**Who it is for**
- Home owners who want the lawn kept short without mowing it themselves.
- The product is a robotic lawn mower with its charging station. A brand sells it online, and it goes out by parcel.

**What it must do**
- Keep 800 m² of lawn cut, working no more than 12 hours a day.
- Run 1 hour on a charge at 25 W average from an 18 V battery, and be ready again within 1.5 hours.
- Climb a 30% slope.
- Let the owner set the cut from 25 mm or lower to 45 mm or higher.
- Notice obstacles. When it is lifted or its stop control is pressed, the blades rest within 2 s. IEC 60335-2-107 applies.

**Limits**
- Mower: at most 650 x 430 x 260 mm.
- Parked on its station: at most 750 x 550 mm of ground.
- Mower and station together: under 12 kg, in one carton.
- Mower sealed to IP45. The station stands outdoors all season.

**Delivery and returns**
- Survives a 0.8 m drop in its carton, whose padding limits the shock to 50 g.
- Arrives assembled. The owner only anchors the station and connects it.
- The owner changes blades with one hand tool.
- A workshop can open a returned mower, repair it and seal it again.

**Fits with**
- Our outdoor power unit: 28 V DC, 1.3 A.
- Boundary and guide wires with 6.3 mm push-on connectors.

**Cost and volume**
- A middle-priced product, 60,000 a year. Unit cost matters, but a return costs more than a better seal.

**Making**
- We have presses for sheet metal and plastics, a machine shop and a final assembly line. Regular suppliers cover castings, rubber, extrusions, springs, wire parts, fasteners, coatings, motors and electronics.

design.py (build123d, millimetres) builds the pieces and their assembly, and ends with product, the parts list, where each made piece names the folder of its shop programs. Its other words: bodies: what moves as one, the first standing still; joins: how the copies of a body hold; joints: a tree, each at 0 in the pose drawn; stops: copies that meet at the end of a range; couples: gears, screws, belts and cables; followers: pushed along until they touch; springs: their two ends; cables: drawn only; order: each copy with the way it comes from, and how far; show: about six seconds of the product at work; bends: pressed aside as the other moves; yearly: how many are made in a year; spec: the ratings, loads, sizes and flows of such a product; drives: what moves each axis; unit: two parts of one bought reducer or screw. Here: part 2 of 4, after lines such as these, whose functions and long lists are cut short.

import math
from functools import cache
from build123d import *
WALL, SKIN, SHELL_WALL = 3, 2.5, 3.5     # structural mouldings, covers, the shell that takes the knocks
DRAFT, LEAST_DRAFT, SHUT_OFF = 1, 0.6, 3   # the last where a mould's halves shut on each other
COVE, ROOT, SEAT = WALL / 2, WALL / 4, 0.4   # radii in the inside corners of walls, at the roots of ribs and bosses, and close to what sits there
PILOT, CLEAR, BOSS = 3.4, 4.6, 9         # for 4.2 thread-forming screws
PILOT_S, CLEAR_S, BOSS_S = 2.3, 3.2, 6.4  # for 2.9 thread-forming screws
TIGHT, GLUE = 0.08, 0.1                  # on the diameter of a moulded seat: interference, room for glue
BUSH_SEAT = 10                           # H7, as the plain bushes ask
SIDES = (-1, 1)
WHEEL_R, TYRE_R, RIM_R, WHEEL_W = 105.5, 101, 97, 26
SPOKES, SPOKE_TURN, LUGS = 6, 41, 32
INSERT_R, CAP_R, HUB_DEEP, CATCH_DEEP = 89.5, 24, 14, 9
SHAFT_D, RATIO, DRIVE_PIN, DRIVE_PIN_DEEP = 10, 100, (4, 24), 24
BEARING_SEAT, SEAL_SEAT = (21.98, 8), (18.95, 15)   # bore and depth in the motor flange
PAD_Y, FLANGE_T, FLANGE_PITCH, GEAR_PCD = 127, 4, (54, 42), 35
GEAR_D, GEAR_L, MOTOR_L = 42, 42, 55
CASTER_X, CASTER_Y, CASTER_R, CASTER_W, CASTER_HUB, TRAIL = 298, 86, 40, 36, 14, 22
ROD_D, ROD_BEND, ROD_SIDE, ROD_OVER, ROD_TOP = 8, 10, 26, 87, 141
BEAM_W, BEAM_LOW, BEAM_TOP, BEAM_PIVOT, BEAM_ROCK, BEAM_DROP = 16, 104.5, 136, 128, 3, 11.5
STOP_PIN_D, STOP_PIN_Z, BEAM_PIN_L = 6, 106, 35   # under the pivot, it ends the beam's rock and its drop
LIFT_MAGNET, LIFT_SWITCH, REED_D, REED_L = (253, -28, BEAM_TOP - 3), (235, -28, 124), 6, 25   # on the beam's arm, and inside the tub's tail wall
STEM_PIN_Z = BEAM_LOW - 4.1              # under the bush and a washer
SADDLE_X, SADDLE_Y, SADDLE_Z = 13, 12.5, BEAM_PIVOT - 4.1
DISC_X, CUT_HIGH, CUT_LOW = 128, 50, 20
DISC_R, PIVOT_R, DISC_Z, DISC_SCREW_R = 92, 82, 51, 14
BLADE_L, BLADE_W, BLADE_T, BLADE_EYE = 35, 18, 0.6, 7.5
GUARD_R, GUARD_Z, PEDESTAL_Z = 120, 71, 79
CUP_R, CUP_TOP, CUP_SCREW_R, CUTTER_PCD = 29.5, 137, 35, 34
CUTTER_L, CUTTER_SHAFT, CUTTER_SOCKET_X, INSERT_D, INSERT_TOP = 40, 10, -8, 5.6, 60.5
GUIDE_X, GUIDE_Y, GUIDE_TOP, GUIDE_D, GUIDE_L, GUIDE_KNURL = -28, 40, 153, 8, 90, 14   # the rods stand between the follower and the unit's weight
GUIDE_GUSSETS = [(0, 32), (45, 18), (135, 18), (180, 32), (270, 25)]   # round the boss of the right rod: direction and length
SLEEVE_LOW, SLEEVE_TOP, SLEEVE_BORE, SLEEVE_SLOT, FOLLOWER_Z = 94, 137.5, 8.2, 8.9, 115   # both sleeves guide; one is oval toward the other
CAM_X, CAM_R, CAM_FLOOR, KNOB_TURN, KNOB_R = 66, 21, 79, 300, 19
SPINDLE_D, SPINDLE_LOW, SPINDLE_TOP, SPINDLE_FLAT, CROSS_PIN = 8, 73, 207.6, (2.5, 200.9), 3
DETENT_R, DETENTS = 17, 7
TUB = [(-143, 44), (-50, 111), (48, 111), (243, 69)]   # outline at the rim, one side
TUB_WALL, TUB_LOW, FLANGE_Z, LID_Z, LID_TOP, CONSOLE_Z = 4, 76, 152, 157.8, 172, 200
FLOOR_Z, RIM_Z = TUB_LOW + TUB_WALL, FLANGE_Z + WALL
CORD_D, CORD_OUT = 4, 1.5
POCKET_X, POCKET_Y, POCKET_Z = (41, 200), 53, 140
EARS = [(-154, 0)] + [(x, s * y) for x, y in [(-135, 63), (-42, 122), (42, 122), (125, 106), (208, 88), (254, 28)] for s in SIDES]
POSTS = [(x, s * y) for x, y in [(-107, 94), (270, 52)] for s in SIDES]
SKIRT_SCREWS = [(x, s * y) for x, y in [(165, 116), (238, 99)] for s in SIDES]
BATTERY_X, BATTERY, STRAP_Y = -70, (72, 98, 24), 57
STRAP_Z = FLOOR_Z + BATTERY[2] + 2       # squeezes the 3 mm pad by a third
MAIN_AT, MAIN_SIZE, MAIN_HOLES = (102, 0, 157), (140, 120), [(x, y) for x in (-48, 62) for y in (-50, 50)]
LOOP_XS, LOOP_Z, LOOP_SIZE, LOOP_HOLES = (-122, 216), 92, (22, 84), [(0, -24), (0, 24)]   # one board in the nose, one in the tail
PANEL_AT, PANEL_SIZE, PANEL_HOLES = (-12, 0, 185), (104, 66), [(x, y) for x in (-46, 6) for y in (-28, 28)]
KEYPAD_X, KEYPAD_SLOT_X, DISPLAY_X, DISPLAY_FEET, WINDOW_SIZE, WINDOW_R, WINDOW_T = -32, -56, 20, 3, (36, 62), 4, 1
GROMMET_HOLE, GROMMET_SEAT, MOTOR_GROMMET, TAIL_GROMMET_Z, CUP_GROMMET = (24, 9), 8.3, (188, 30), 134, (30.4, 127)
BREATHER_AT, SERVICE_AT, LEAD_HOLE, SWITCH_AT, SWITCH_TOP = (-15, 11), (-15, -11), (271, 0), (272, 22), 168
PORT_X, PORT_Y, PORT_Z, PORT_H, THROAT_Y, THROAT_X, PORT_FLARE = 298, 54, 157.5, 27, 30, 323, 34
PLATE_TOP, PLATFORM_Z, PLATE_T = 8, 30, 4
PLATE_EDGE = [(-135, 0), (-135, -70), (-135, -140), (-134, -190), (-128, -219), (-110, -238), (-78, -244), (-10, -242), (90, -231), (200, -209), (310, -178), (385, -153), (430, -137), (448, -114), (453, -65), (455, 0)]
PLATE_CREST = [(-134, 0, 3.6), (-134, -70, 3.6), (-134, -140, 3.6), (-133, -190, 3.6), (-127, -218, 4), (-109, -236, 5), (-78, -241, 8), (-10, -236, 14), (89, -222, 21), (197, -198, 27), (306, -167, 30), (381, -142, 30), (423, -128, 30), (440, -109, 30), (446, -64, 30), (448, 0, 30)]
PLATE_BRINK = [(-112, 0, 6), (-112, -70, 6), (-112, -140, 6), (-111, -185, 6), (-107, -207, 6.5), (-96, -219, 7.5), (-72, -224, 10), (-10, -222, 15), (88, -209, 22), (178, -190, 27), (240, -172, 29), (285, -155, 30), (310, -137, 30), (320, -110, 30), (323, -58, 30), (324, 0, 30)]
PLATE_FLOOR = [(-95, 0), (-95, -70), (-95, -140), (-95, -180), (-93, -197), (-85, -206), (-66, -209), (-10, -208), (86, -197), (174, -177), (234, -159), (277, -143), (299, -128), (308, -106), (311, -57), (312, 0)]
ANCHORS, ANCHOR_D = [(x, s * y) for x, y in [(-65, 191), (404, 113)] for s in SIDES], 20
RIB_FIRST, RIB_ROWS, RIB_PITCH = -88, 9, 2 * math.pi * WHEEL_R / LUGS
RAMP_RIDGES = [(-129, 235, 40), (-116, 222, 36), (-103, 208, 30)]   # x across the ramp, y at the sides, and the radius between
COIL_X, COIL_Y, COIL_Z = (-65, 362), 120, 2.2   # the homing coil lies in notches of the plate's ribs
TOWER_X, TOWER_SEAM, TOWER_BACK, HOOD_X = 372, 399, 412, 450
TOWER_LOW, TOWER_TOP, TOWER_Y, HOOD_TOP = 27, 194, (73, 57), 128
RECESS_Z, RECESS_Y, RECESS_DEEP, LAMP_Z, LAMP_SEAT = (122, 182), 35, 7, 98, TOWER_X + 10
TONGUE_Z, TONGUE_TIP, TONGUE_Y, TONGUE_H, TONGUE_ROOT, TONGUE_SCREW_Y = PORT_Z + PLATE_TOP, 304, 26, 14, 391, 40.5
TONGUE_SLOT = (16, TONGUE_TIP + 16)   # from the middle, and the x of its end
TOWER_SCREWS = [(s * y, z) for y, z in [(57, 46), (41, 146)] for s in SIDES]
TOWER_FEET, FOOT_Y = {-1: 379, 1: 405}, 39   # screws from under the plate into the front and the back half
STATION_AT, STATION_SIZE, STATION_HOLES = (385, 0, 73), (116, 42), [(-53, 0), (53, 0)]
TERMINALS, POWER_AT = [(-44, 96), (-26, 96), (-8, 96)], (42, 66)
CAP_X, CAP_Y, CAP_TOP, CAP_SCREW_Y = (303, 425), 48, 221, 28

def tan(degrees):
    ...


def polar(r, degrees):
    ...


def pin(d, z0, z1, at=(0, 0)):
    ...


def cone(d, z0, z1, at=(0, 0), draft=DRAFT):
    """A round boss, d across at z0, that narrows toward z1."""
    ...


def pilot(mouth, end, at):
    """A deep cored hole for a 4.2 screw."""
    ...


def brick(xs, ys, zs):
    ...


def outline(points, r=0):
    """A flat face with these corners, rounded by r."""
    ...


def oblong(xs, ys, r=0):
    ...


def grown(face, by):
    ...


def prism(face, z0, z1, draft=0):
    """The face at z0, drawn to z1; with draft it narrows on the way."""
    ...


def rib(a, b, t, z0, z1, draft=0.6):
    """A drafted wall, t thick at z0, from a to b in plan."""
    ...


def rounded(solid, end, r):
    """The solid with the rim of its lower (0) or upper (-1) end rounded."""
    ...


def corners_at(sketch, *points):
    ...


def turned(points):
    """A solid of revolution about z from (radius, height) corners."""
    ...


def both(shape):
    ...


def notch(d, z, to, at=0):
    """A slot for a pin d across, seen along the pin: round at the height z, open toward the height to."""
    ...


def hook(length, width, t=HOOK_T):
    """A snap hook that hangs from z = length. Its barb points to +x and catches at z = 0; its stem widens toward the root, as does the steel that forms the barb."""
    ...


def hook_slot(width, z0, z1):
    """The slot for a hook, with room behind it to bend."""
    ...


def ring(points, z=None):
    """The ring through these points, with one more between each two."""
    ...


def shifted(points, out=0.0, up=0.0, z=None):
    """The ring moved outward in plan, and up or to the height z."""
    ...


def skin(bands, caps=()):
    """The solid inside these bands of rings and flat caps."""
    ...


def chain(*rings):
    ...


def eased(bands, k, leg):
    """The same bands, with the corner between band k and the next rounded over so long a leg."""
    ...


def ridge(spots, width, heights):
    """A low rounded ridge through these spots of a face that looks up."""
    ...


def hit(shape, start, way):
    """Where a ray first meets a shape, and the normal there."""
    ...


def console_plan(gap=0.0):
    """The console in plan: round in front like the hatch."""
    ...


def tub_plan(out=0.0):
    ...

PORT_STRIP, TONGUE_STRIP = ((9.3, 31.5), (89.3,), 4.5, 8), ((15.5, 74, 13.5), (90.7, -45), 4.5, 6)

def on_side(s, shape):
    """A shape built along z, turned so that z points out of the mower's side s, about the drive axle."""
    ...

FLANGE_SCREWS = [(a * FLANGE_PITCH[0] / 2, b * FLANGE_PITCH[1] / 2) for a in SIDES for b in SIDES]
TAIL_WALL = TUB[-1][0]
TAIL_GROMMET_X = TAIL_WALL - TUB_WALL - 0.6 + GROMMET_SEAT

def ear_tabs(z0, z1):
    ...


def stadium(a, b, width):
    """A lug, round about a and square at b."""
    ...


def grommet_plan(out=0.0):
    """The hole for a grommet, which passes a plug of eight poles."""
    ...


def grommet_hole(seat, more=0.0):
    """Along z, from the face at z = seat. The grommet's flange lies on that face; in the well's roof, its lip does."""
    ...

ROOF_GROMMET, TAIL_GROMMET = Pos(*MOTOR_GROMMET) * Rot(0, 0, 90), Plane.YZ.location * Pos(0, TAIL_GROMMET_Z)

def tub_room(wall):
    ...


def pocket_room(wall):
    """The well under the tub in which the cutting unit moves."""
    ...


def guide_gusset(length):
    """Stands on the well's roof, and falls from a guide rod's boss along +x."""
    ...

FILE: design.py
@cache
def make_lower_chassis():
    floor, roof = FLOOR_Z, POCKET_Z + WALL
    with BuildPart() as tub:
        add(tub_room(0))
        add(prism(tub_plan(CORD_OUT + 4.5), FLANGE_Z, LID_Z))
        fillet(tub.faces().filter_by_position(Axis.Z, FLANGE_Z - 0.1, FLANGE_Z + 0.1)[0].inner_wires()[0].edges(), COVE)
        add(ear_tabs(FLANGE_Z, RIM_Z) + [prism(oblong((TAIL_WALL - 6, POSTS[2][0] + 12), (-64, 64), 11), FLANGE_Z, RIM_Z)])
        # pads and screw bosses for the drive units, boss for the tail lead
        for s in SIDES:
            add(on_side(s, cone(52.7, TUB[1][1] - 7, PAD_Y, draft=0.6)))
            add([on_side(s, cone(BOSS + 0.4, TUB[1][1] - 7, PAD_Y, at)) for at in FLANGE_SCREWS])
        add(TAIL_GROMMET * prism(grommet_plan(2.7), TAIL_WALL - 2, TAIL_GROMMET_X, DRAFT))
        add(tub_room(TUB_WALL), mode=Mode.SUBTRACT)
        add(rounded(prism(tub_plan(CORD_OUT + 2.15), RIM_Z, LID_Z + 1) - prism(tub_plan(CORD_OUT - 2.15), RIM_Z - 1, LID_Z + 2), 0, ROOT), mode=Mode.SUBTRACT)  # groove for the cord
        add([cone(BOSS + 0.4, RIM_Z - 1, LID_Z, at) for at in EARS] + [cone(BOSS + 0.4, FLANGE_Z + 1, 141, at) for at in EARS])
        add([pin(PILOT, 140, 160, at) for at in EARS] + [pin(CLEAR, 150, 160, at) for at in POSTS + SKIRT_SCREWS] + [pin(14, 150, 160, LEAD_HOLE), brick((LEAD_HOLE[0], POSTS[2][0] + 13), (-3.5, 3.5), (150, 160)), pin(12, 150, 160, SWITCH_AT)], mode=Mode.SUBTRACT)
        for s in SIDES:
            add([on_side(s, turned([(0, 100), (GEAR_D / 2 + 0.15, 100), (GEAR_D / 2 + 0.45, PAD_Y - 0.5), (GEAR_D / 2 + 1.45, PAD_Y + 0.5), (0, PAD_Y + 0.5)]))] + [on_side(s, pin(PILOT, TUB[1][1] - 0.5, PAD_Y + 1, at)) for at in FLANGE_SCREWS], mode=Mode.SUBTRACT)
        add(TAIL_GROMMET * grommet_hole(TAIL_GROMMET_X), mode=Mode.SUBTRACT)
        # the well, with seats for guide rods, spindle bush and grommet
        add(pocket_room(WALL))
        fillet(tub.edges(Select.NEW), COVE)
        add(pocket_room(0), mode=Mode.SUBTRACT)
        rods = [(DISC_X + GUIDE_X, s * GUIDE_Y) for s in SIDES]
        add([cone(14, POCKET_Z + 1, SLEEVE_TOP + 0.3, at) for at in rods] + [cone(14, roof - 1, GUIDE_TOP + 2.5, at) for at in rods])
        fillet(tub.edges(Select.NEW), ROOT)
        # gussets carry the rods into the well's walls when the guard runs against a stone or root
        add([gusset for way, length in GUIDE_GUSSETS for gusset in both(guide_gusset(length).rotate(Axis.Z, way).translate(rods[1]))])
        fillet(tub.edges(Select.NEW), ROOT)
        add([cone(16, roof - 1, roof + 4.5, (CAM_X, 0)), ROOF_GROMMET * prism(grommet_plan(2.7), POCKET_Z + 1, roof - GROMMET_SEAT, DRAFT)])
        add([pin(GUIDE_D - TIGHT, 120, GUIDE_TOP, at) for at in rods] + [pin(BUSH_SEAT, 130, POCKET_Z + 6, (CAM_X, 0)), pin(SPINDLE_D + 0.5, 130, 150, (CAM_X, 0)), ROOF_GROMMET * grommet_hole(roof)], mode=Mode.SUBTRACT)
        # the lift switch's slit sleeve, which grips only its lower end; its post is cored from below
        (x, y, seat), top = LIFT_SWITCH, LIFT_SWITCH[2] + REED_L
        add(cone(11.8, floor - 1, top, (x, y), LEAST_DRAFT))
        add([pin(REED_D - TIGHT, seat, top, (x, y)), cone(REED_D + 0.5, top, seat + 3, (x, y), LEAST_DRAFT), cone(7, TUB_LOW, seat - 3, (x, y), LEAST_DRAFT), rib((x, y), (x - 8, y), 3.4, top, seat)], mode=Mode.SUBTRACT)
        # seats of the boards and the battery
        mains = [(MAIN_AT[0] + x, y) for x, y in MAIN_HOLES]
        loops = [(x, y) for x in LOOP_XS for _, y in LOOP_HOLES]
        straps = [(BATTERY_X, s * STRAP_Y) for s in SIDES]
        add([cone(BOSS_S + 0.3, roof - 2, MAIN_AT[2], at) for at in mains])
        add([cone(BOSS_S + 0.3, floor - 1, LOOP_Z, at) for at in loops] + [cone(BOSS + 0.6, floor - 1, STRAP_Z, at) for at in straps])
        fillet(tub.edges(Select.NEW), ROOT)
        add([pin(PILOT_S, roof, 160, at) for at in mains] + [pin(PILOT_S, floor, 100, at) for at in loops] + [pin(PILOT, floor, 110, at) for at in straps], mode=Mode.SUBTRACT)
        dx, dy = BATTERY[0] / 2 + 1.3, BATTERY[1] / 2 + 1.3
        add([rib((BATTERY_X + s * dx, -30), (BATTERY_X + s * dx, 30), 2.2, floor - 0.5, floor + 9) for s in SIDES] + [rib((BATTERY_X + 10, s * dy), (BATTERY_X + 30, s * dy), 2.2, floor - 0.5, floor + 9) for s in SIDES])
        add([pin(12, 70, 85, at) for at in (BREATHER_AT, SERVICE_AT)], mode=Mode.SUBTRACT)
    return tub.part


def lid_room(wall):
    """The raised middle of the lid with its console, or the room under it."""
    dome = rounded(prism(tub_plan(-3 - wall), LID_Z - 0.5 * bool(wall) + 2 * (not wall), LID_TOP - wall, 10), -1, COVE + WALL - wall)
    console = rounded(prism(console_plan(0.4 - wall), LID_TOP - wall - 3, CONSOLE_Z - wall, 2), -1, COVE + WALL - wall)
    room = dome.fuse(console)
    return room.fillet(COVE + wall, new_edges(dome, console, combined=room))


@cache
def make_upper_chassis():
    under = CONSOLE_Z - WALL
    with BuildPart() as lid:
        add([prism(tub_plan(CORD_OUT + 4.5), LID_Z, LID_Z + WALL)] + ear_tabs(LID_Z, LID_Z + WALL)[:len(EARS)])
        add(lid_room(0))
        fillet(lid.edges(Select.NEW), COVE)
        add(lid_room(WALL), mode=Mode.SUBTRACT)
        add([pin(CLEAR, 150, 165, at) for at in EARS], mode=Mode.SUBTRACT)
        # display window, slot for the keypad's tail, bosses of the panel board
        add([prism(oblong((DISPLAY_X - 13.5, DISPLAY_X + 13.5), (-25.5, 25.5), 2), 195, 205), brick((KEYPAD_SLOT_X - 1, KEYPAD_SLOT_X + 1), (-7, 7), (195, 205))], mode=Mode.SUBTRACT)
        seats = [(PANEL_AT[0] + x, y) for x, y in PANEL_HOLES]
        add([cone(BOSS_S + 0.3, under + 1, PANEL_AT[2], at) for at in seats])
        fillet(lid.edges(Select.NEW), ROOT)
        add([pin(PILOT_S, 180, under + 1, at) for at in seats], mode=Mode.SUBTRACT)
        # spindle seat, seat of the detent, the knob's stop, and the ticks of its scale
        add([cone(16, under + 1, under - 4.5, (CAM_X, 0)), cone(10, under + 1, CONSOLE_Z - 13, (CAM_X - DETENT_R, 0))])
        fillet(lid.edges(Select.NEW), ROOT)
        add([pin(BUSH_SEAT, CONSOLE_Z - 6, 205, (CAM_X, 0)), pin(SPINDLE_D + 0.5, 180, 205, (CAM_X, 0)), pin(4.95, CONSOLE_Z - 10.5, 205, (CAM_X - DETENT_R, 0))], mode=Mode.SUBTRACT)
        with Locations((CAM_X, 0)):
            add([brick((KNOB_R + 0.8, KNOB_R + 4), sorted((0, s * 2.4)), (CONSOLE_Z - 1, CONSOLE_Z + 3)).translate((0, s * 1.5, 0)).rotate(Axis.Z, 180 + a) for s, a in ((-1, 0), (1, KNOB_TURN))])
            add([brick((KNOB_R + 5, KNOB_R + 8), (-0.6, 0.6), (CONSOLE_Z - 0.4, CONSOLE_Z + 1)).rotate(Axis.Z, 180 + k * KNOB_TURN / (DETENTS - 1)) for k in range(DETENTS)], mode=Mode.SUBTRACT)
    return lid.part


def make_seal_cord():
    path = tub_plan(CORD_OUT).outer_wire().translate((0, 0, RIM_Z + CORD_D / 2 - 0.6))
    with BuildPart() as cord:
        add(Solid.sweep(Face(Wire.make_circle(CORD_D / 2, Plane(path @ 0, z_dir=path % 0))), path))
    return cord.part


def make_battery_strap():
    with BuildPart() as strap:
        with BuildSketch():
            SlotCenterToCenter(2 * STRAP_Y, 24, rotation=90)
            with Locations((0, -STRAP_Y), (0, STRAP_Y)):
                Circle(CLEAR / 2, mode=Mode.SUBTRACT)
        extrude(amount=WALL)
        add([rib((s * 8, -STRAP_Y), (s * 8, STRAP_Y), 2.2, WALL - 0.5, WALL + 6) for s in SIDES])
        fillet(strap.edges(Select.NEW), ROOT)
    return strap.part


def make_grommet():
    """A push-in grommet that grips a 4 mm cable; its flange seats on z = 0, and its lip catches behind the wall.
    It is whole, and goes onto its lead before the ends are crimped; its hole passes the lead's plug."""
    lip = -GROMMET_SEAT - 0.15
    with BuildPart() as grommet:
        add([prism(grommet_plan(2), 0, 2), prism(grommet_plan(0.25), 0, lip), prism(grommet_plan(0.65), lip, lip - 0.5), prism(grommet_plan(0.65), lip - 0.5, lip - 1.7, 45)])
        add(pin(3.6, lip - 2, 3), mode=Mode.SUBTRACT)
    return grommet.part


# ================================================================ drive wheels; z points outward, from the wheel's face
def spoke_face(half, start, end=INSERT_R + 3):
    """A spoke along +x, round at its inner end."""
    return stadium((start + half, 0), (end, 0), 2 * half)


def wheel_pocket(out=0.0):
    """The hollow between two spokes, about +x."""
    half, (x, y) = 180 / SPOKES, polar(83, 180 / SPOKES - 10.5)
    wedge = Face(Wire([Edge.make_three_point_arc((x, -y), (83, 0), (x, y)), *Wire.make_polygon([(x, y), (15.2 / math.sin(math.radians(half)), 0), (x, -y)], close=False).edges()]))
    return grown(wedge.fillet_2d(5, wedge.vertices()), out)


def round_wheel(shapes, count=SPOKES, start=180 / SPOKES):
    return [shape.rotate(Axis.Z, start + k * 360 / count) for k in range(count) for shape in shapes]


def flat_shaft(d, flat, z0, z1, start=None):
    """A shaft with a flat so far from its axis, all along it or from the height start."""
    return pin(d, z0, z1) - brick((flat, d), (-d, d), (z0 - 1 if start is None else start, z1 + 1))


def wheel_hooks():
    """Where the insert's hooks and the hub cap's catch."""
    return [[Rot(0, 0, 180 / SPOKES + k * 360 / count) * Pos(r, 0, -CATCH_DEEP - 0.05) for k in range(count)] for r, count in ((INSERT_R + 0.2, SPOKES), (CAP_R + 0.2, 3))]


@cache
def make_drive_wheel():
    with BuildPart() as wheel:
        with BuildSketch(Plane.XZ) as section:
            with BuildLine():
                Polyline((0, -HUB_DEEP), (13.6, -HUB_DEEP), (14, 0), (RIM_R - 0.3, 0), (RIM_R, -WHEEL_W), (RIM_R - 3.5, -WHEEL_W), (RIM_R - 4, -WALL), (17, -WALL),
                         (16.6, -HUB_DEEP - WALL), (8.7, -HUB_DEEP - WALL), (8.5, -WHEEL_W), (0, -WHEEL_W), close=True)
            make_face()
            fillet(corners_at(section, (13.6, -HUB_DEEP), (RIM_R - 4, -WALL), (17, -WALL)), COVE)
        revolve(axis=Axis.Z)
        add(round_wheel([rounded(prism(wheel_pocket(2.8), -1, -11.5, 16), 0, COVE + 2.8)]))
        fillet(wheel.edges(Select.NEW), COVE)
        # ribs behind spokes and hooks
        add(round_wheel([rib((16, 0), (RIM_R - 2, 0), 2.4, -2, -HUB_DEEP - 2)], start=0))
        fillet(wheel.edges(Select.NEW).filter_by_position(Axis.Z, -HUB_DEEP, 0), ROOT)
        add(round_wheel([rib((7.5, 0), (16, 0), 2.2, -HUB_DEEP - 2, -WHEEL_W + 2)], start=0))
        add(round_wheel([rib((INSERT_R + 0.25, 0), (RIM_R - 2, 0), 2.4, -2, -CATCH_DEEP)]) + round_wheel([rib((CAP_R + 0.25, 0), (CAP_R + 8, 0), 2.4, -2, -CATCH_DEEP)], 3))
        add(round_wheel([rounded(prism(wheel_pocket(), 0, -8.5, 16), 0, COVE)]), mode=Mode.SUBTRACT)
        add([place * hook_slot(6, CATCH_DEEP - WALL - 0.1, CATCH_DEEP + 1) for places in wheel_hooks() for place in places], mode=Mode.SUBTRACT)
        # a closed slot takes the drive pin
        d, half = DRIVE_PIN[0] + 0.2, DRIVE_PIN[1] / 2 + 0.3
        add(prism(oblong((-half - 2.4, half + 2.4), (-4.9, 4.9), 1), -HUB_DEEP - 2, -WHEEL_W, 1))
        add([pin(SHAFT_D + 0.15, -WHEEL_W - 1, 0), Plane.YZ * prism(notch(d, -DRIVE_PIN_DEEP - 0.1, -WHEEL_W - 1), -half, half)], mode=Mode.SUBTRACT)
        add([prism(oblong((s * 7.6, s * (half - 0.1)), (-1.9, 1.9)), -DRIVE_PIN_DEEP, -HUB_DEEP - WALL, 1) for s in SIDES], mode=Mode.SUBTRACT)
    return wheel.part


@cache
def make_tyre():
    with BuildPart() as tyre:
        with BuildSketch(Plane.XZ) as section:
            Polygon((RIM_R - 0.3, 0), (TYRE_R - 0.2, 0), (TYRE_R, -WHEEL_W / 2), (TYRE_R - 0.2, -WHEEL_W), (RIM_R, -WHEEL_W), align=None)
            fillet([v for v in section.vertices() if v.X > RIM_R + 1 and abs(v.Y + WHEEL_W / 2) > 1], 2)
        revolve(axis=Axis.Z)
        lug = Plane.YZ * prism(outline([(s * w, -WHEEL_W / 2 + s * z) for s in SIDES for w, z in ((2.1, -10.5), (2.4, 0), (2.1, 10.5))]), TYRE_R - 1, WHEEL_R, 4)
        add(round_wheel([lug], LUGS, 0))
    return tyre.part


@cache
def make_wheel_insert():
    """One band round the six spokes; the first spoke is filled."""
    with BuildPart() as insert:
        with BuildSketch() as band:
            Circle(INSERT_R)
            Circle(INSERT_R - 4.5, mode=Mode.SUBTRACT)
            add(round_wheel([spoke_face(12, 31)], start=0))
            add(round_wheel([spoke_face(8.5, 42, INSERT_R + 4)], start=0)[1:], mode=Mode.SUBTRACT)
            Circle(INSERT_R, mode=Mode.INTERSECT)
            for r, radius in ((INSERT_R, 5), (INSERT_R - 4.5, 2)):
                fillet([v for v in band.vertices() if abs(math.hypot(v.X, v.Y) - r) < 0.01 and abs(v.Y) > 1], radius)
        extrude(amount=2)
        add([place * hook(CATCH_DEEP + 0.6, 6) for place in wheel_hooks()[0]])
    return insert.part


@cache
def make_hub_cap():
    with BuildPart() as cap:
        with BuildSketch(Plane.XZ):
            with BuildLine():
                Polyline((17.5, 0), (CAP_R, 0), (CAP_R - 0.1, 1.5))
                ThreePointArc((CAP_R - 0.1, 1.5), (20, 4.3), (15, 5.6))
                Line((15, 5.6), (14, 6.6))
                ThreePointArc((14, 6.6), (8, 7.6), (2, 8))
                Polyline((2, 8), (0, 8), (0, 5.6), (2, 5.6), (13, 4), (17.3, 2.4), (17.5, 0))
            make_face()
        revolve(axis=Axis.Z)
        add([place * hook(CATCH_DEEP + 0.6, 6) for place in wheel_hooks()[1]])
    return cap.part


GEAR_SCREWS = [polar(GEAR_PCD / 2, 90 * k) for k in range(4)]
SCREW_SEAL = (5.4, 0.8)   # recess for a 3 x 1 O-ring round each motor screw


@cache
def make_motor_flange(stock=0.0):
    """Carries the gearmotor, its outer bearing and its lip seal."""
    (big, deep), (small, deeper) = [(d / 2 - stock, z - stock) for d, z in (BEARING_SEAT, SEAL_SEAT)]
    lean = 0.25 * stock
    with BuildPart() as flange:
        add(prism(oblong((-34, 34), (-29, 29), 7), 0, FLANGE_T, 2))
        add(turned([(0, 1), (14, 1), (13.8, 9.5), (12.5, 11), (12.3, 17), (0, 17)]))
        add(turned([(0, -1), (11.4, -1), (11.5, 0), (big + lean, 0.6), (big, deep), (small + lean, deep), (small, deeper), (6, deeper), (6, 18), (0, 18)]), mode=Mode.SUBTRACT)
        add(turned([(22.2, -1), (24.9, -1), (24.9, 1.55), (22.2, 1.55)]), mode=Mode.SUBTRACT)  # O-ring groove
        add([pin(CLEAR, -1, 5, at) for at in FLANGE_SCREWS] + [pin(3.3, -1, 5, at) for at in GEAR_SCREWS] + [pin(SCREW_SEAL[0], -1, SCREW_SEAL[1], at) for at in GEAR_SCREWS], mode=Mode.SUBTRACT)
    return flange.part


# ================================================================ casters
def caster_room():
    """All within the middle of a caster half's wall."""
    return turned([(0, -1), (CASTER_R - 1.5, -1), (CASTER_R - 1.5, 0), (36.6, 9.2), (32.3, 14.3), (26, 16.5), (19.7, 16.5), (16.7, CASTER_HUB - 1.5), (0, CASTER_HUB - 1.5)])

@cache
def make_caster_half():
    """Half a caster wheel; z = 0 is the wheel's middle."""
    half = CASTER_W / 2
    with BuildPart() as wheel:
        with BuildSketch(Plane.XZ):
            with BuildLine():
                ThreePointArc((CASTER_R, 0), (38.4, 9), (33.5, 15.6))
                ThreePointArc((33.5, 15.6), (30, 17.4), (26, half))
                Polyline((26, half), (19, half), (16, CASTER_HUB), (4.15, CASTER_HUB), (4.3, 0), (7, 0), (7.2, CASTER_HUB - WALL), (17.4, CASTER_HUB - WALL), (20.4, half - WALL), (26, half - WALL))
                ThreePointArc((26, half - WALL), (34.5, 9.5), (CASTER_R - WALL, 0))
                Line((CASTER_R - WALL, 0), (CASTER_R, 0))
            make_face()
        revolve(axis=Axis.Z)
        add(round_wheel([prism(outline([(CASTER_R + 1, -1.5), (CASTER_R + 1, 1.5), (CASTER_R - 1.1, 0.8), (CASTER_R - 1.1, -0.8)]), 8, -1, 2)], 16, 11.25), mode=Mode.SUBTRACT)
        # ribs, and two pegs and two sockets that join the halves
        add([cone(8 if k % 2 else 4.9, 16, 0, polar(26, 45 + 90 * k)) for k in range(4)] + round_wheel([rib((6, 0), (39, 0), 2.2, half - 1, 1) & caster_room()], 4, 0))
        add([cone(4.06, 0, -6, polar(26, a), LEAST_DRAFT) for a in (45, 225)])
        add([cone(4, 0, 14.5, polar(26, a), LEAST_DRAFT) for a in (135, 315)], mode=Mode.SUBTRACT)
    return wheel.part


def rod_corners():
    return [(-TRAIL, CASTER_HUB + 4.6, CASTER_R), (-TRAIL, -ROD_SIDE, CASTER_R), (0, -ROD_SIDE, ROD_OVER), (0, 0, ROD_OVER), (0, 0, ROD_TOP)]


def rod_pins():
    """Where the cross pins lie that back the washers of stem and axle; z runs along each."""
    return [Plane((0, 0, STEM_PIN_Z), z_dir=(1, 0, 0)).location, Plane((-TRAIL, -CASTER_HUB - 3.3, CASTER_R), z_dir=(ROD_OVER - CASTER_R, 0, -TRAIL)).location]


@cache
def make_caster_rod():
    """Axle, crank and swivel stem in one; the stem is the z axis."""
    with BuildPart() as rod:
        with BuildLine() as path:
            FilletPolyline(*rod_corners(), radius=ROD_BEND)
        with BuildSketch(Plane(rod_corners()[0], z_dir=(0, -1, 0))):
            Circle(ROD_D / 2)
        sweep(path=path.line)
        add([place * pin(CROSS_PIN, -5, 5) for place in rod_pins()], mode=Mode.SUBTRACT)
    return rod.part


@cache
def make_caster_beam(reamed=True):
    """Rocks about its middle, so that the drive wheels keep their grip, and drops when the tail is lifted.."""
    ends, inner, half = [(0, s * CASTER_Y) for s in SIDES], BEAM_W / 2 - 2.8, BEAM_W / 2
    magnet = (LIFT_MAGNET[0] - CASTER_X, LIFT_MAGNET[1])
    with BuildPart() as beam:
        add([prism(beam_plan(), BEAM_TOP, BEAM_LOW, 0.6), prism(oblong((-half, half), (-7, 7)), BEAM_TOP, STOP_PIN_Z - 6.5, 0.6)])
        # the arm that carries the lift switch's magnet
        add(prism(stadium(magnet, (-inner, magnet[1]), 15.4), BEAM_TOP, BEAM_TOP - 10, 0.6))
        pockets = [prism(oblong((magnet[0] + 7.5, -half), (magnet[1] - 5, magnet[1] + 5), 2), BEAM_TOP + 1, BEAM_TOP - 7, 0.6), cone(8.4, BEAM_TOP, BEAM_TOP - 7, magnet)]
        add([rounded(pocket, 0, COVE) for pocket in pockets] + [pin(10 + GLUE, LIFT_MAGNET[2], BEAM_TOP, magnet)], mode=Mode.SUBTRACT)
        for ys in [(6.5, 27), (30, 53), (56, CASTER_Y - 7.5)]:
            add(both(rounded(prism(oblong((-inner, inner), ys, 2), BEAM_TOP + 1, BEAM_LOW + WALL, 0.6), 0, COVE)), mode=Mode.SUBTRACT)
        add(rounded(prism(oblong((-inner, inner), (-3.8, 3.8), 1.2), STOP_PIN_Z - 7, BEAM_PIVOT - 7, 0.6), -1, ROOT), mode=Mode.SUBTRACT)
        # the seats of each pair of bushes are reamed in line
        cored = [cone(BUSH_SEAT - 0.4, z, (BEAM_LOW + BEAM_TOP) / 2, at, 0.6) for at in ends for z in (BEAM_LOW, BEAM_TOP)]
        add([pin(BUSH_SEAT, BEAM_LOW, BEAM_TOP, at) for at in ends] if reamed else cored, mode=Mode.SUBTRACT)
        add([Plane.YZ * pin(d - 0.05, -12, 12, (0, z)) for d, z in ((8, BEAM_PIVOT), (STOP_PIN_D, STOP_PIN_Z))], mode=Mode.SUBTRACT)
    return beam.part


def beam_plan(out=0.0):
    return oblong((-BEAM_W / 2 - out, BEAM_W / 2 + out), (-CASTER_Y - BEAM_W / 2 - out, CASTER_Y + BEAM_W / 2 + out), BEAM_W / 2 + out - 0.5)


CLAMP_W, CLAMP_DEEP = 9.4, SADDLE_Z - (STOP_PIN_Z - BEAM_DROP - STOP_PIN_D / 2)
CLAMP_MOUTH = STOP_PIN_D / 2 + (BEAM_PIVOT - STOP_PIN_Z) * math.sin(math.radians(BEAM_ROCK)) + (SADDLE_Z - STOP_PIN_Z) * tan(LEAST_DRAFT)


def clamp_slot():
    return prism(oblong((-CLAMP_W, CLAMP_W), (-CLAMP_MOUTH, CLAMP_MOUTH)), 0, -CLAMP_DEEP, LEAST_DRAFT)


def clamp_taper():
    """The stirrup narrows toward its floor, so that the mould shuts in its two windows at an angle."""
    return prism(oblong((-CLAMP_W / 2, CLAMP_W / 2), (-SADDLE_Y, SADDLE_Y)), -WALL, -CLAMP_DEEP - 2 * WALL, SHUT_OFF)


def make_pivot_clamp():
    """A stirrup under the skirt's saddle. Both pins of the beam drop in its slot, whose sides and floor stop the lower one.."""
    with BuildPart() as clamp:
        with BuildSketch():
            SlotCenterToCenter(2 * SADDLE_Y, CLAMP_W, rotation=90)
            with Locations((0, -SADDLE_Y), (0, SADDLE_Y)):
                Circle(CLEAR / 2, mode=Mode.SUBTRACT)
        extrude(amount=-WALL)
        add(prism(oblong((-CLAMP_W / 2, CLAMP_W / 2), (-CLAMP_MOUTH - WALL, CLAMP_MOUTH + WALL)), -WALL, -CLAMP_DEEP - WALL, LEAST_DRAFT) & clamp_taper())
        add(clamp_slot(), mode=Mode.SUBTRACT)
    return clamp.part


# ================================================================ cutting unit; x = 0 is the disc's axis
SLEEVES = [(GUIDE_X, s * GUIDE_Y) for s in SIDES]
CUP_SCREWS = [polar(CUP_SCREW_R, s * math.degrees(math.atan2(GUIDE_Y, t * GUIDE_X))) for t in (1, -1) for s in SIDES]   # the first two lie on the sleeves' webs
CUP_PORT = Plane.YZ.location * Pos(0, CUP_GROMMET[1])
CUTTER_SCREWS = [polar(CUTTER_PCD / 2, 60 + 120 * k) for k in range(3)]
DISC_SCREWS = [polar(DISC_SCREW_R, 60 + 120 * k) for k in range(3)]
PIVOTS = [polar(PIVOT_R, 120 * k) for k in range(3)]
FOLLOWER_END = CAM_X + CAM_R + 2 - DISC_X


def sleeve_bore(low, high):
    """The cored bore for a guide rod, with these diameters at the ends of its bearing; it is relieved below."""
    return turned([(0, GUARD_Z - 1), (5, GUARD_Z - 1), (4.75, SLEEVE_LOW - 0.6), (4.5, SLEEVE_LOW), (low / 2, SLEEVE_LOW), (high / 2, SLEEVE_TOP - 0.3), (4.5, SLEEVE_TOP - 0.3), (4.8, SLEEVE_TOP), (0, SLEEVE_TOP)])


def make_guide_rod():
    """Its upper end is knurled, and pressed into the tub."""
    with BuildPart() as rod:
        add(pin(GUIDE_D, 0, GUIDE_L))
        chamfer(rod.edges().filter_by(GeomType.CIRCLE), 0.5)
    return rod.part


@cache
def make_motor_housing(drilled=True):
    with BuildPart() as housing:
        add(cone(2 * CUP_R, GUARD_Z, CUP_TOP, draft=0.8))
        fillet(housing.edges().sort_by(Axis.Z)[-1], COVE + WALL)
        add([cone(15.4, GUARD_Z, SLEEVE_TOP, at, 0.6) for at in SLEEVES] + [rib((0, 0), at, 3.6, GUARD_Z, SLEEVE_TOP - 5.5) for at in SLEEVES])
        fillet([e for e in housing.edges(Select.NEW) if e.bounding_box().size.Z > 30], COVE)
        add([cone(BOSS + 0.4, GUARD_Z, GUARD_Z + 17, at) for at in CUP_SCREWS] + [rib((0, 0), at, 3, GUARD_Z, GUARD_Z + 15) for at in CUP_SCREWS[2:]])
        add([Plane.YZ * cone(12, -25, FOLLOWER_END, (0, FOLLOWER_Z)), CUP_PORT * prism(grommet_plan(2.7), 20, CUP_GROMMET[0], DRAFT)])
        add(rounded(cone(2 * (CUP_R - 3.3), GUARD_Z - 0.1, CUP_TOP - WALL, draft=0.8), -1, COVE), mode=Mode.SUBTRACT)
        add([sleeve_bore(7.9, 7.1).translate(at) for at in SLEEVES], mode=Mode.SUBTRACT)
        if drilled:
            oval = oblong((-SLEEVE_BORE / 2, SLEEVE_BORE / 2), (-SLEEVE_SLOT / 2, SLEEVE_SLOT / 2), GUIDE_D / 2)
            add([pin(SLEEVE_BORE, SLEEVE_LOW - 1, SLEEVE_TOP, SLEEVES[0]), prism(oval, SLEEVE_LOW - 1, SLEEVE_TOP).translate(SLEEVES[1])], mode=Mode.SUBTRACT)
        add([pilot(GUARD_Z, GUARD_Z + 14.8, at) for at in CUP_SCREWS], mode=Mode.SUBTRACT)
        add([Plane.YZ * pin(5.95, -45, FOLLOWER_END + 11, (0, FOLLOWER_Z)), CUP_PORT * grommet_hole(CUP_GROMMET[0])], mode=Mode.SUBTRACT)
    return housing.part


@cache
def make_disc_guard():
    low, seat = GUARD_Z - WALL, PEDESTAL_Z - WALL
    with BuildPart() as guard:
        with BuildSketch(Plane.XZ) as section:
            Polygon((CUTTER_SHAFT / 2 + 0.5, PEDESTAL_Z), (24.9, PEDESTAL_Z), (25.6, PEDESTAL_Z - 1), (25.8, GUARD_Z), (26.7, GUARD_Z), (26.7, GUARD_Z - 1.55), (29.3, GUARD_Z - 1.55), (29.3, GUARD_Z),
                    (106, GUARD_Z), (GUARD_R - 0.6, 60), (GUARD_R, CUT_HIGH), (GUARD_R - WALL, CUT_HIGH), (GUARD_R - 3.5, 58.6), (105, low), (23.2, low), (22.9, seat),
                    (13.6, seat), (13.4, seat - 7), (11.4, seat - 7), (11, seat - 6.4), (11, seat), (CUTTER_SHAFT / 2 + 0.5, seat), align=None)
            fillet(corners_at(section, (GUARD_R - 3.5, 58.6), (105, low), (22.9, seat)), COVE)
            fillet(corners_at(section, (25.8, GUARD_Z), (26.7, GUARD_Z - 1.55), (29.3, GUARD_Z - 1.55), (13.6, seat)), SEAT)
        revolve(axis=Axis.Z)
        add(round_wheel([rib((42, 0), (GUARD_R - 6, 0), 2, low + 1, low - 4) & turned([(0, low + 2), (104, low + 2), (GUARD_R - 2, 59), (0, 59)])], 12, 15))
        fillet(guard.edges(Select.NEW), ROOT)
        add([pin(CLEAR, 60, 75, at) for at in CUP_SCREWS] + [pin(GUIDE_D + 2, 60, 75, at) for at in SLEEVES], mode=Mode.SUBTRACT)
        add([hole for at in CUTTER_SCREWS for hole in (pin(3.3, 70, 85, at), pin(SCREW_SEAL[0], PEDESTAL_Z - SCREW_SEAL[1], 85, at))], mode=Mode.SUBTRACT)
    return guard.part


HUB_Z, HUB_FLANGE, HUB_H, HUB_D, HUB_BOSS, HUB_BORE = DISC_Z + WALL, 6, 14, 38, 20, 8.02
HUB_DRILL, HUB_LEAD, HUB_FLAT, ROTOR_FLAT, ROTOR_THREAD = 6.8, 0.9, 3.52, 3.5, 10


def make_disc_hub():
    """Its bore is broached to the D of the motor's shaft. An end screw draws it up against the shaft's shoulder."""
    with BuildPart() as hub:
        with BuildSketch(Plane.XZ):
            Polygon((HUB_DRILL / 2, 0), (HUB_D / 2, 0), (HUB_D / 2, HUB_FLANGE - 0.3), (HUB_D / 2 - 0.3, HUB_FLANGE), (HUB_BOSS / 2, HUB_FLANGE), (HUB_BOSS / 2, HUB_H - 0.5), (HUB_BOSS / 2 - 0.5, HUB_H),
                    (HUB_DRILL / 2 + HUB_LEAD, HUB_H), (HUB_DRILL / 2, HUB_H - HUB_LEAD), align=None)
        revolve(axis=Axis.Z)
        add([flat_shaft(HUB_BORE, HUB_FLAT, -1, HUB_H + 1)] + [pin(4, -1, 10, at) for at in DISC_SCREWS], mode=Mode.SUBTRACT)
    return hub.part


@cache
def make_blade_disc():
    with BuildPart() as disc:
        with BuildSketch(Plane.XZ):
            Polygon((0, DISC_Z), (DISC_R, DISC_Z), (DISC_R - 0.2, HUB_Z + 5), (DISC_R - 2.4, HUB_Z + 5), (DISC_R - 2.6, HUB_Z), (HUB_D / 2 + 2.6, HUB_Z), (HUB_D / 2 + 2.4, HUB_Z + 3),
                    (HUB_D / 2 + 0.4, HUB_Z + 3), (HUB_D / 2 + 0.1, HUB_Z), (0, HUB_Z), align=None)
        revolve(axis=Axis.Z)
        add([cone(12, HUB_Z - 1, INSERT_TOP, at) for at in PIVOTS] + round_wheel([rib((HUB_D / 2 + 1.5, 0), (DISC_R - 1.5, 0), 2, HUB_Z - 1, HUB_Z + 2.6)], 6, 0))
        fillet([edge for edge in disc.edges().filter_by_position(Axis.Z, HUB_Z - 0.01, HUB_Z + 0.01) if math.hypot((edge @ 0.5).X, (edge @ 0.5).Y) > HUB_D / 2 + 1], ROOT)   # round the fields between the ribs
        add([pin(INSERT_D, DISC_Z - 1, 65, at) for at in PIVOTS] + [pin(4.4, 50, 60, at) for at in DISC_SCREWS] + [pin(13, 50, 60)], mode=Mode.SUBTRACT)
    return disc.part


BLADE_HOLE, BLADE_BEVEL, BLADE_SHOULDER, BLADE_HEAD, BLADE_THREAD, BLADE_RELIEF = 6.3, 20, (5.9, 1), (10.5, 2.6), 7, (3.1, 1.4)


def make_blade():
    """The pivot is the origin; both long edges are ground."""
    with BuildPart() as blade:
        with BuildSketch():
            with Locations((BLADE_L / 2 - BLADE_EYE, 0)):
                RectangleRounded(BLADE_L, BLADE_W, 1)
            Circle(BLADE_HOLE / 2, mode=Mode.SUBTRACT)
        extrude(amount=BLADE_T)
        bevel = outline([(BLADE_W / 2, 0.05), (BLADE_W / 2 - 1 / tan(BLADE_BEVEL), 1.05), (BLADE_W / 2 + 1, 1.05), (BLADE_W / 2 + 1, 0.05)])
        add(both(Plane.YZ * prism(bevel, -10, 30)), mode=Mode.SUBTRACT)
    return blade.part


def make_blade_screw():
    """The shoulder seats on z = 0; the M4 thread above it has a relief."""
    (d, high), (head, thick) = BLADE_SHOULDER, BLADE_HEAD
    with BuildPart() as screw:
        add(turned([(0, BLADE_THREAD), (1.6, BLADE_THREAD), (2, BLADE_THREAD - 0.4), (2, BLADE_RELIEF[1]), (BLADE_RELIEF[0] / 2, BLADE_RELIEF[1]), (BLADE_RELIEF[0] / 2, 0), (d / 2, 0), (d / 2, -high), (head / 2, -high), (head / 2, -high - 1.2), (head / 2 - 1.6, -high - thick), (0, -high - thick)]))
        with BuildSketch(Plane.XY.offset(-high - thick)):
            RegularPolygon(1.5, 6, major_radius=False)
        extrude(amount=2, mode=Mode.SUBTRACT)
    return screw.part


CAM_PITCH = (CUT_HIGH - CUT_LOW) / KNOB_TURN      # mm a degree
CAM_INNER = CAM_R - 3.6
CAM_HIGH = FOLLOWER_Z - 3 * math.hypot(1, math.degrees(CAM_PITCH) / (CAM_INNER + 0.3))


@cache
def make_height_cam():
    """A helical ramp, on which the cutting unit's follower rests."""
    def ramp(a0, a1):
        rails = [Edge.make_spline([(*polar(r, -a), CAM_HIGH - CAM_PITCH * a) for a in (a0 + (a1 - a0) * k / 48 for k in range(49))]) for r in (CAM_INNER - 2.4, CAM_R + 1)]
        return Solid.extrude(Face.make_surface_from_curves(*rails), (0, 0, -45))
    with BuildPart() as cam:
        with BuildSketch(Plane.XZ) as section:
            root = (CAM_INNER - 0.3, CAM_FLOOR + 1.6)
            Polygon(root, (CAM_INNER - 2, root[1]), (CAM_INNER - 2, CAM_FLOOR + 1), (CAM_R, CAM_FLOOR + 1), (CAM_R - 0.55, 116), (CAM_INNER + 0.25, 116), align=None)
            fillet(corners_at(section, root), COVE)
        revolve(axis=Axis.Z)
        add(ramp(-14, KNOB_TURN + 5), mode=Mode.INTERSECT)
        add(Rot(0, 0, 12) * Pos(0, 0, CAM_FLOOR) * Rot(DRAFT, 0, 0) * brick((15, 25), (0, 4), (0, 40)), mode=Mode.SUBTRACT)
        add(cone(2 * CAM_R + 0.4, CAM_FLOOR - 1, root[1]))
        add(cone(14, CAM_FLOOR, CAM_FLOOR + 20))
        fillet(cam.edges(Select.NEW), COVE)
        add([rib((-12, s * 3.4), (12, s * 3.4), 3.7, CAM_FLOOR, CAM_FLOOR - 4.5) for s in SIDES])  # cheeks for the cross pin
        add([pin(SPINDLE_D - 0.08, CAM_FLOOR - 5, CAM_FLOOR + 2), cone(SPINDLE_D + 0.3, CAM_FLOOR + 20, CAM_FLOOR + 2, draft=LEAST_DRAFT)], mode=Mode.SUBTRACT)
    return cam.part


# Cross pins: one carries the cam, one keeps the spindle from rising, and one keeps it in the tub while the lid is off
PIN_HEIGHTS = (CAM_FLOOR - 1 - CROSS_PIN / 2, POCKET_Z - 4.7, POCKET_Z + 10.5)
SPINDLE_THREAD = 9


def make_height_spindle():
    with BuildPart() as spindle:
        add(pin(SPINDLE_D - 0.02, SPINDLE_LOW, SPINDLE_TOP))
        chamfer(spindle.edges().filter_by(GeomType.CIRCLE), 0.5)
        add([Plane.YZ * pin(CROSS_PIN, -5, 5, (0, z)) for z in PIN_HEIGHTS] + [pin(3, SPINDLE_TOP - SPINDLE_THREAD, SPINDLE_TOP), pin(2.5, SPINDLE_TOP - SPINDLE_THREAD - 2, SPINDLE_TOP)], mode=Mode.SUBTRACT)
        add(brick((SPINDLE_FLAT[0], SPINDLE_D), (-SPINDLE_D, SPINDLE_D), (SPINDLE_FLAT[1], SPINDLE_TOP + 1)), mode=Mode.SUBTRACT)
    return spindle.part


KNOB_LOW, KNOB_HUB, KNOB_SEAT, KNOB_TOP = CONSOLE_Z + 0.4, CONSOLE_Z + 1, CONSOLE_Z + 10, CONSOLE_Z + 13


@cache
def make_height_knob():
    with BuildPart() as knob:
        add(cone(2 * KNOB_R, KNOB_LOW, KNOB_TOP, draft=2))
        chamfer(knob.edges().sort_by(Axis.Z)[-1], 1)
        add([cone(6, KNOB_TOP + 1, KNOB_LOW + 3, polar(KNOB_R + 1.8, 15 + 30 * k), 2) for k in range(12)], mode=Mode.SUBTRACT)  # flutes
        add(rib((-KNOB_R + 2, 0), (-KNOB_R - 3.5, 0), 3, KNOB_LOW, KNOB_LOW + 7))  # pointer
        add(rounded(cone(2 * (KNOB_R - 3.8), KNOB_LOW - 0.1, KNOB_SEAT + 0.3, draft=2), -1, COVE), mode=Mode.SUBTRACT)
        add(cone(13.4, KNOB_TOP - 1, KNOB_HUB))
        fillet(knob.edges(Select.NEW), COVE)
        add([prism(flat_shaft(SPINDLE_D + 0.28, SPINDLE_FLAT[0] + 0.15, 0, 1).faces().sort_by(Axis.Z)[0], KNOB_HUB, SPINDLE_TOP, LEAST_DRAFT), pin(3.3, KNOB_HUB, KNOB_TOP), pin(6.2, KNOB_SEAT, KNOB_TOP + 1)], mode=Mode.SUBTRACT)
        add([cone(2.92, KNOB_LOW - 0.01, KNOB_LOW + 1.1, polar(DETENT_R, 180 - k * KNOB_TURN / (DETENTS - 1)), 45) for k in range(DETENTS)], mode=Mode.SUBTRACT)
    return knob.part


# ================================================================ charging station
@cache
def plate_bands(wall=0.0):
    edge, crest, brink, floor = ring(PLATE_EDGE, 0), ring(PLATE_CREST), ring(PLATE_BRINK), ring(PLATE_FLOOR, PLATE_TOP)
    if wall:
        under = lambda points, out: [Vector(p.X, p.Y, max(p.Z - wall, 0.4)) for p in shifted(points, out)]
        return eased(eased(chain(shifted(edge, -wall - 0.4), under(crest, -wall - 0.2), under(brink, wall * 0.7), under(floor, wall * 0.6)), 1, COVE), 0, COVE)
    return eased(chain(edge, crest, brink, floor, shifted(floor, -WALL)), 2, ROOT)[:-1]


def tower_outline(inset=0.0, lift=0.0):
    """The tower seen from the front, inset at its sides and top, and lifted at its foot."""
    low, high = TOWER_Y[0] - inset, TOWER_Y[1] - inset
    face = outline([(-low, TOWER_LOW + lift), (low, TOWER_LOW + lift), (high, TOWER_TOP - inset), (-high, TOWER_TOP - inset)])
    face = face.fillet_2d(16 - inset, face.vertices().sort_by(Axis.Y)[-2:])
    return face.fillet_2d(4.5 - 0.6 * lift, face.vertices().sort_by(Axis.Y)[:2])


TOWER_HOOK_Y, TOWER_CATCH, TOWER_HOOK_L = 52, 15, {-1: 18, 1: 7}   # the hooks' lengths on the front and the back half
FOOT_SCREWS = [(x, s * FOOT_Y) for x in TOWER_FEET.values() for s in SIDES]


def plate_ribs():
    """Rows of short grip ribs under each drive wheel, one lug apart."""
    spans = ([(118, 148), (158, 191)], [(110, 128), (137, 170), (179, 199)])
    return [(RIB_FIRST + RIB_PITCH * row, s * a, s * b) for row in range(RIB_ROWS) for a, b in spans[row % 2] for s in SIDES if (row, a) != (1, 179)]


@cache
def make_station_plate():
    outer, inner = plate_bands(), plate_bands(PLATE_T)
    socket = lambda out, r: oblong((TOWER_X - 1.5 - out, TOWER_BACK + 1 + out), (-TOWER_Y[0] - 0.6 - out, TOWER_Y[0] + 0.6 + out), r)
    blank = skin(outer + inner + [[outer[0][0], inner[0][0]]], [outer[-1][-1], inner[-1][-1]])
    with BuildPart() as plate:
        add(blank)
        # the undersides of the tower's socket and of the wells, and ribs with notches for the homing coil
        depth = lambda x: PLATE_TOP if x < 0 else PLATFORM_Z
        add([prism(socket(WALL, WALL + 2), PLATFORM_Z - 1, TOWER_LOW - WALL, 2)] + [cone(ANCHOR_D + 6, depth(x) - 2, 0, (x, y), 2) for x, y in ANCHORS])
        fillet(plate.edges(Select.NEW), COVE)
        ribs = [rib((x, -half), (x, half), 2.2, PLATE_TOP - 2.5, 0) for x, half in [(-88, 195), (-42, 205), (0, 205), (42, 200), (100, 190), (160, 178), (220, 160), (275, 138)]]
        ribs += [rib((-92, s * y), (x, s * y), 2.2, PLATE_TOP - 2.5, 0) for y, x in [(30, 305), (90, 303), (162, 210)] for s in SIDES]
        ribs += [rib((x, -y), (x, y), 2.6, PLATFORM_Z - 2.5, 0) for x, y in [(345, 130), (432, 95)]]
        add(ribs + [rib((345, s * y), (432, s * y), 2.6, PLATFORM_Z - 2.5, 0) for y in (16, FOOT_Y + 7) for s in SIDES])
        fillet([e for e in plate.edges(Select.NEW) if e.bounding_box().min.Z > 1], ROOT)
        coil = lambda out: prism(oblong((COIL_X[0] - out, COIL_X[1] + out), (-COIL_Y - out, COIL_Y + out)), -1, COIL_Z + 0.8)
        add(coil(0.75) - coil(-0.75), mode=Mode.SUBTRACT)
        # grip ribs, and three ridges across the ramp that fade out round its corners
        add([prism(oblong((x - 1.7, x + 1.7), sorted((a, b)), 1.5), PLATE_TOP - 1, PLATE_TOP + 2.2, 8) for x, a, b in plate_ribs()])
        for x, y, r in RAMP_RIDGES:
            left = [(x + 3 * (k / 10) ** 4, (r - y) * k / 10) for k in range(11)] + [(x + 3 + r + dx, r - y + dy) for dx, dy in (polar(r, 180 + 18 * k) for k in range(1, 6))]
            heights = [1.2] * 12 + [1, 0.7, 0.3, -0.4]
            spots = [hit(blank, (a, b - 0.01, 50), (0, 0, -1))[0] for a, b in left]
            add(ridge(spots[:0:-1] + [Vector(p.X, -p.Y, p.Z) for p in spots], 5, heights[:0:-1] + heights))
        # wells for the ground screws
        add([hole for x, y in ANCHORS for hole in (rounded(cone(ANCHOR_D, depth(x) + 1, WALL, (x, y), 2), 0, ROOT), pin(11, -1, 5, (x, y)))], mode=Mode.SUBTRACT)
        # the tower's socket, with slots and catch ribs for its hooks, and seats for its screws
        add(prism(socket(9, 11), PLATFORM_Z - 1, PLATFORM_Z + 0.8, 20))
        add(rounded(prism(socket(0.2, 2), PLATFORM_Z + 2, TOWER_LOW, 2), 0, ROOT), mode=Mode.SUBTRACT)
        add([rib((TOWER_SEAM + dx, s * (TOWER_HOOK_Y + 0.15)), (TOWER_SEAM + dx, s * 72), 3.4, TOWER_LOW - 2, TOWER_CATCH + 0.05) for s in SIDES for dx in (-15, -9.5, -4, 4)])
        add([brick((TOWER_SEAM - TOWER_HOOK_L[-1] - 2, TOWER_SEAM + TOWER_HOOK_L[1] + 2), (s * (TOWER_HOOK_Y - 4), s * (TOWER_HOOK_Y + 0.1)), (TOWER_LOW - WALL - 0.1, 29)) for s in SIDES] + [pin(9, 20, 29, (TOWER_SEAM, CAP_SCREW_Y))], mode=Mode.SUBTRACT)
        add([pin(8, TOWER_LOW - 1, TOWER_LOW + 0.24, (TOWER_FEET[-1], s * FOOT_Y)) for s in SIDES])
        add([pin(CLEAR, 20, 29, at) for at in FOOT_SCREWS], mode=Mode.SUBTRACT)
        add([pin(4, 0, 12, (x, s * y)) for x, y in [(300, 85), (284, 128)] for s in SIDES], mode=Mode.SUBTRACT)  # drains
    return plate.part


def tower_half(to, edge, wall=0.0):
    """One half of the tower from the seam to x = to, or the room in it. z is the mower's x; y is the height."""
    way = math.copysign(1, to - TOWER_SEAM)
    start, r = TOWER_SEAM - way * 0.5 * bool(wall), edge - wall
    taper = abs(to - way * edge - start) * tan(0.7)
    level = lambda x, inset, low: tower_outline(wall + inset, wall + low).outer_wire().translate((0, 0, x))
    nose = [level(to - way * (edge - r * math.sin(a) / math.sin(math.radians(80))), taper + r * (1 - math.cos(a)), taper + 0.3 * r * (1 - math.cos(a))) for a in (math.radians(d) for d in (0, 20, 40, 60, 80))]
    return Solid.make_loft([level(start, 0, 0), nose[0]], True).fuse(Solid.make_loft(nose))


def tower_details(way, more=0.0):
    """Hooks that hold a half in the plate until it is screwed down."""
    y = TOWER_HOOK_Y
    barbed = outline([(y - 2, TOWER_LOW + 1.5), (y - 2, TOWER_CATCH - 4), (y - 0.8, TOWER_CATCH - 4), (y + 0.95, TOWER_CATCH - 0.8), (y + 0.95, TOWER_CATCH), (y, TOWER_CATCH), (y, TOWER_LOW + 1.5)])
    hooks = [prism(barbed, TOWER_SEAM, TOWER_SEAM + way * TOWER_HOOK_L[way], 0.55)]
    cuts = [Plane.XZ * pin(d + more, -z1, -z0, (s * CAP_SCREW_Y, TOWER_SEAM)) for s in SIDES for d, z0, z1 in ((CLEAR, TOWER_TOP - 8, TOWER_TOP + 1), (11, TOWER_LOW - 1, TOWER_LOW + 6))]
    return hooks + [hooks[0].mirror(Plane.YZ)], cuts


def tower_feet(way, wall, more=0.0):
    """Blocks on the inside of a half's wall for the screws from under the plate, and their holes.."""
    x = TOWER_FEET[way]
    blocks = [prism(oblong((s * FOOT_Y - BOSS / 2, s * FOOT_Y + BOSS / 2), (TOWER_LOW + 1.5, TOWER_LOW + 17), 1), wall + way, x - way * BOSS / 2, DRAFT) for s in SIDES]
    return blocks, [Plane.XZ * cone(PILOT + 0.1 + more, 1 - TOWER_LOW, -TOWER_LOW - 14.5 - more, (s * FOOT_Y, x), LEAST_DRAFT) for s in SIDES]


@cache
def make_tower_front():
    floor, inner = TOWER_X + RECESS_DEEP, TOWER_X + WALL
    recess = lambda out: oblong((-RECESS_Y - out, RECESS_Y + out), (RECESS_Z[0] - out, RECESS_Z[1] + out), 4 + out)
    (hooks, cuts), (feet, holes) = tower_details(-1), tower_feet(-1, inner)
    with BuildPart() as tower:
        add(tower_half(TOWER_X, 9))
        add(tower_half(TOWER_X, 9, WALL), mode=Mode.SUBTRACT)
        add(prism(recess(WALL), inner - 1, floor + WALL, 3))
        fillet(tower.edges(Select.NEW), COVE)
        add([cone(22, inner - 1, inner + 3, (0, LAMP_Z), 40), cone(9.4, inner, LAMP_SEAT, (0, LAMP_Z))] + hooks + feet)
        add([rounded(prism(recess(0), TOWER_X - 0.1, floor, 3), -1, COVE), cone(16, TOWER_X - 0.1, TOWER_X + 3, (0, LAMP_Z), 55), pin(5 + GLUE, 370, 390, (0, LAMP_Z))] + cuts + holes, mode=Mode.SUBTRACT)
        add(prism(oblong((-THROAT_Y - 0.5, THROAT_Y + 0.5), (TONGUE_Z - TONGUE_H / 2 - 0.2, TONGUE_Z + TONGUE_H / 2 + 0.2), 1), floor - 1, floor + 5), mode=Mode.SUBTRACT)
        # bosses for the back half, the tongue and the board
        small = [((s * TONGUE_SCREW_Y, TONGUE_Z), TONGUE_ROOT) for s in SIDES] + [((y, STATION_AT[2] + z), STATION_AT[0]) for y, z in STATION_HOLES]
        add([cone(BOSS + 0.8, inner - 1, TOWER_SEAM, at, 0.7) for at in TOWER_SCREWS] + [cone(BOSS_S + 0.4, inner - 1, top, at, 0.7) for at, top in small])
        add([pilot(TOWER_SEAM, inner, at) for at in TOWER_SCREWS] + [pin(PILOT_S, inner, top + 1, at) for at, top in small], mode=Mode.SUBTRACT)
    return tower.part


def hood_outline(out=0.0):
    low, side = PLATFORM_Z + 2, HOOD_TOP - 8
    corners = [(-63.2, side), (-71.4, low), (71.4, low), (63.2, side)]
    face = Face(Wire([*Wire.make_polygon(corners, close=False).edges(), Edge.make_three_point_arc(corners[3], (0, HOOD_TOP), corners[0])]))
    return grown(face.fillet_2d(7, face.vertices()), out)


def hood_brim(back=0.0):
    """All that lies behind the hood's slanted brim."""
    return Plane.YZ * prism(outline([(20, HOOD_X - 10 - back), (140, HOOD_X + 2 - back), (140, 470), (20, 470)]), -90, 90)


@cache
def make_tower_back():
    inner = TOWER_BACK - WALL
    (hooks, cuts), (feet, holes) = tower_details(1), tower_feet(1, inner)
    with BuildPart() as tower:
        add(tower_half(TOWER_BACK, 5))
        add(prism(hood_outline(), TOWER_SEAM + 6, HOOD_X + 2, 0.7))
        fillet(tower.edges(Select.NEW), ROOT)
        add([tower_half(TOWER_BACK, 5, WALL), rounded(prism(hood_outline(-3.5), HOOD_X + 3, TOWER_BACK, 0.55), 0, COVE), hood_brim()], mode=Mode.SUBTRACT)
        # screw wells, shrouds of the three wire terminals, the power socket's seat
        add([cone(14, inner + 1, TOWER_SEAM, at) for at in TOWER_SCREWS] + [prism(oblong((y - 5.5, y + 5.5), (z - 7.5, z + 7.5), 1), TOWER_BACK - 1, TOWER_BACK + 10, 1) for y, z in TERMINALS])
        fillet(tower.edges(Select.NEW), ROOT)
        add(hooks + feet)
        add([rounded(cone(9.6, TOWER_BACK + 1, TOWER_SEAM + WALL, at), 0, SEAT) for at in TOWER_SCREWS] + [pin(CLEAR, TOWER_SEAM - 1, TOWER_BACK, at) for at in TOWER_SCREWS] + cuts + holes, mode=Mode.SUBTRACT)
        add([rounded(prism(oblong((y - 3.7, y + 3.7), (z - 5.7, z + 5.7), 0.8), TOWER_BACK + 11, TOWER_BACK, 1), 0, SEAT) for y, z in TERMINALS] + [brick((y - 1.6, y + 1.6), (z - 4.1, z + 4.1), (inner - 1, TOWER_BACK + 1)) for y, z in TERMINALS], mode=Mode.SUBTRACT)
        add(prism(power_plan(), inner - 1, TOWER_BACK + 1).translate((*POWER_AT, 0)), mode=Mode.SUBTRACT)
    return tower.part


def power_plan(out=0.0):
    return oblong((-9 - out, 9 + out), (-5.5 - out, 5.5 + out), 5 + out)

@cache
def make_contact_tongue():
    """Enters the mower's port; z is the mower's x, and y = 0 its middle height."""
    half, slot, (slot_y, slot_end) = TONGUE_H / 2, TONGUE_STRIP[3] / 2 + 0.4, TONGUE_SLOT
    with BuildPart() as tongue:
        add(prism(oblong((-TONGUE_Y, TONGUE_Y), (-half, half), 3), TONGUE_ROOT + 1, TONGUE_TIP, 0.6))
        chamfer(tongue.faces().sort_by(Axis.Z)[0].edges(), 1.4)
        # the flange, pockets in the underside, and slots that hide the contacts' tips
        add(prism(oblong((-TONGUE_SCREW_Y - 5, TONGUE_SCREW_Y + 5), (-10, 10), 4), TONGUE_ROOT, TONGUE_ROOT + WALL))
        fillet(tongue.edges(Select.NEW), COVE)
        pockets = [(slot_y - SKIN, TONGUE_TIP + SKIN, slot_end + 0.5), (TONGUE_Y - WALL, slot_end + SKIN, 358), (TONGUE_Y - WALL, 360, TONGUE_ROOT - 1)]
        add([Plane.XZ * rounded(prism(oblong(sorted((s * 0.9, s * y)), (x0, x1), 2), half + 1, 3.3 - half, 1), 0, COVE) for s in SIDES for y, x0, x1 in pockets], mode=Mode.SUBTRACT)
        add([rounded(prism(oblong(sorted((s * slot_y, s * 30)), (-slot - 0.25, slot + 0.25), 1.2), TONGUE_TIP - 1, slot_end, 0.6), -1, ROOT) for s in SIDES], mode=Mode.SUBTRACT)
        add([pin(CLEAR_S, 385, 400, (s * TONGUE_SCREW_Y, 0)) for s in SIDES] + [brick((s * (TONGUE_Y + 0.3), s * 31), (-slot, slot), (385, 400)) for s in SIDES], mode=Mode.SUBTRACT)
    return tongue.part
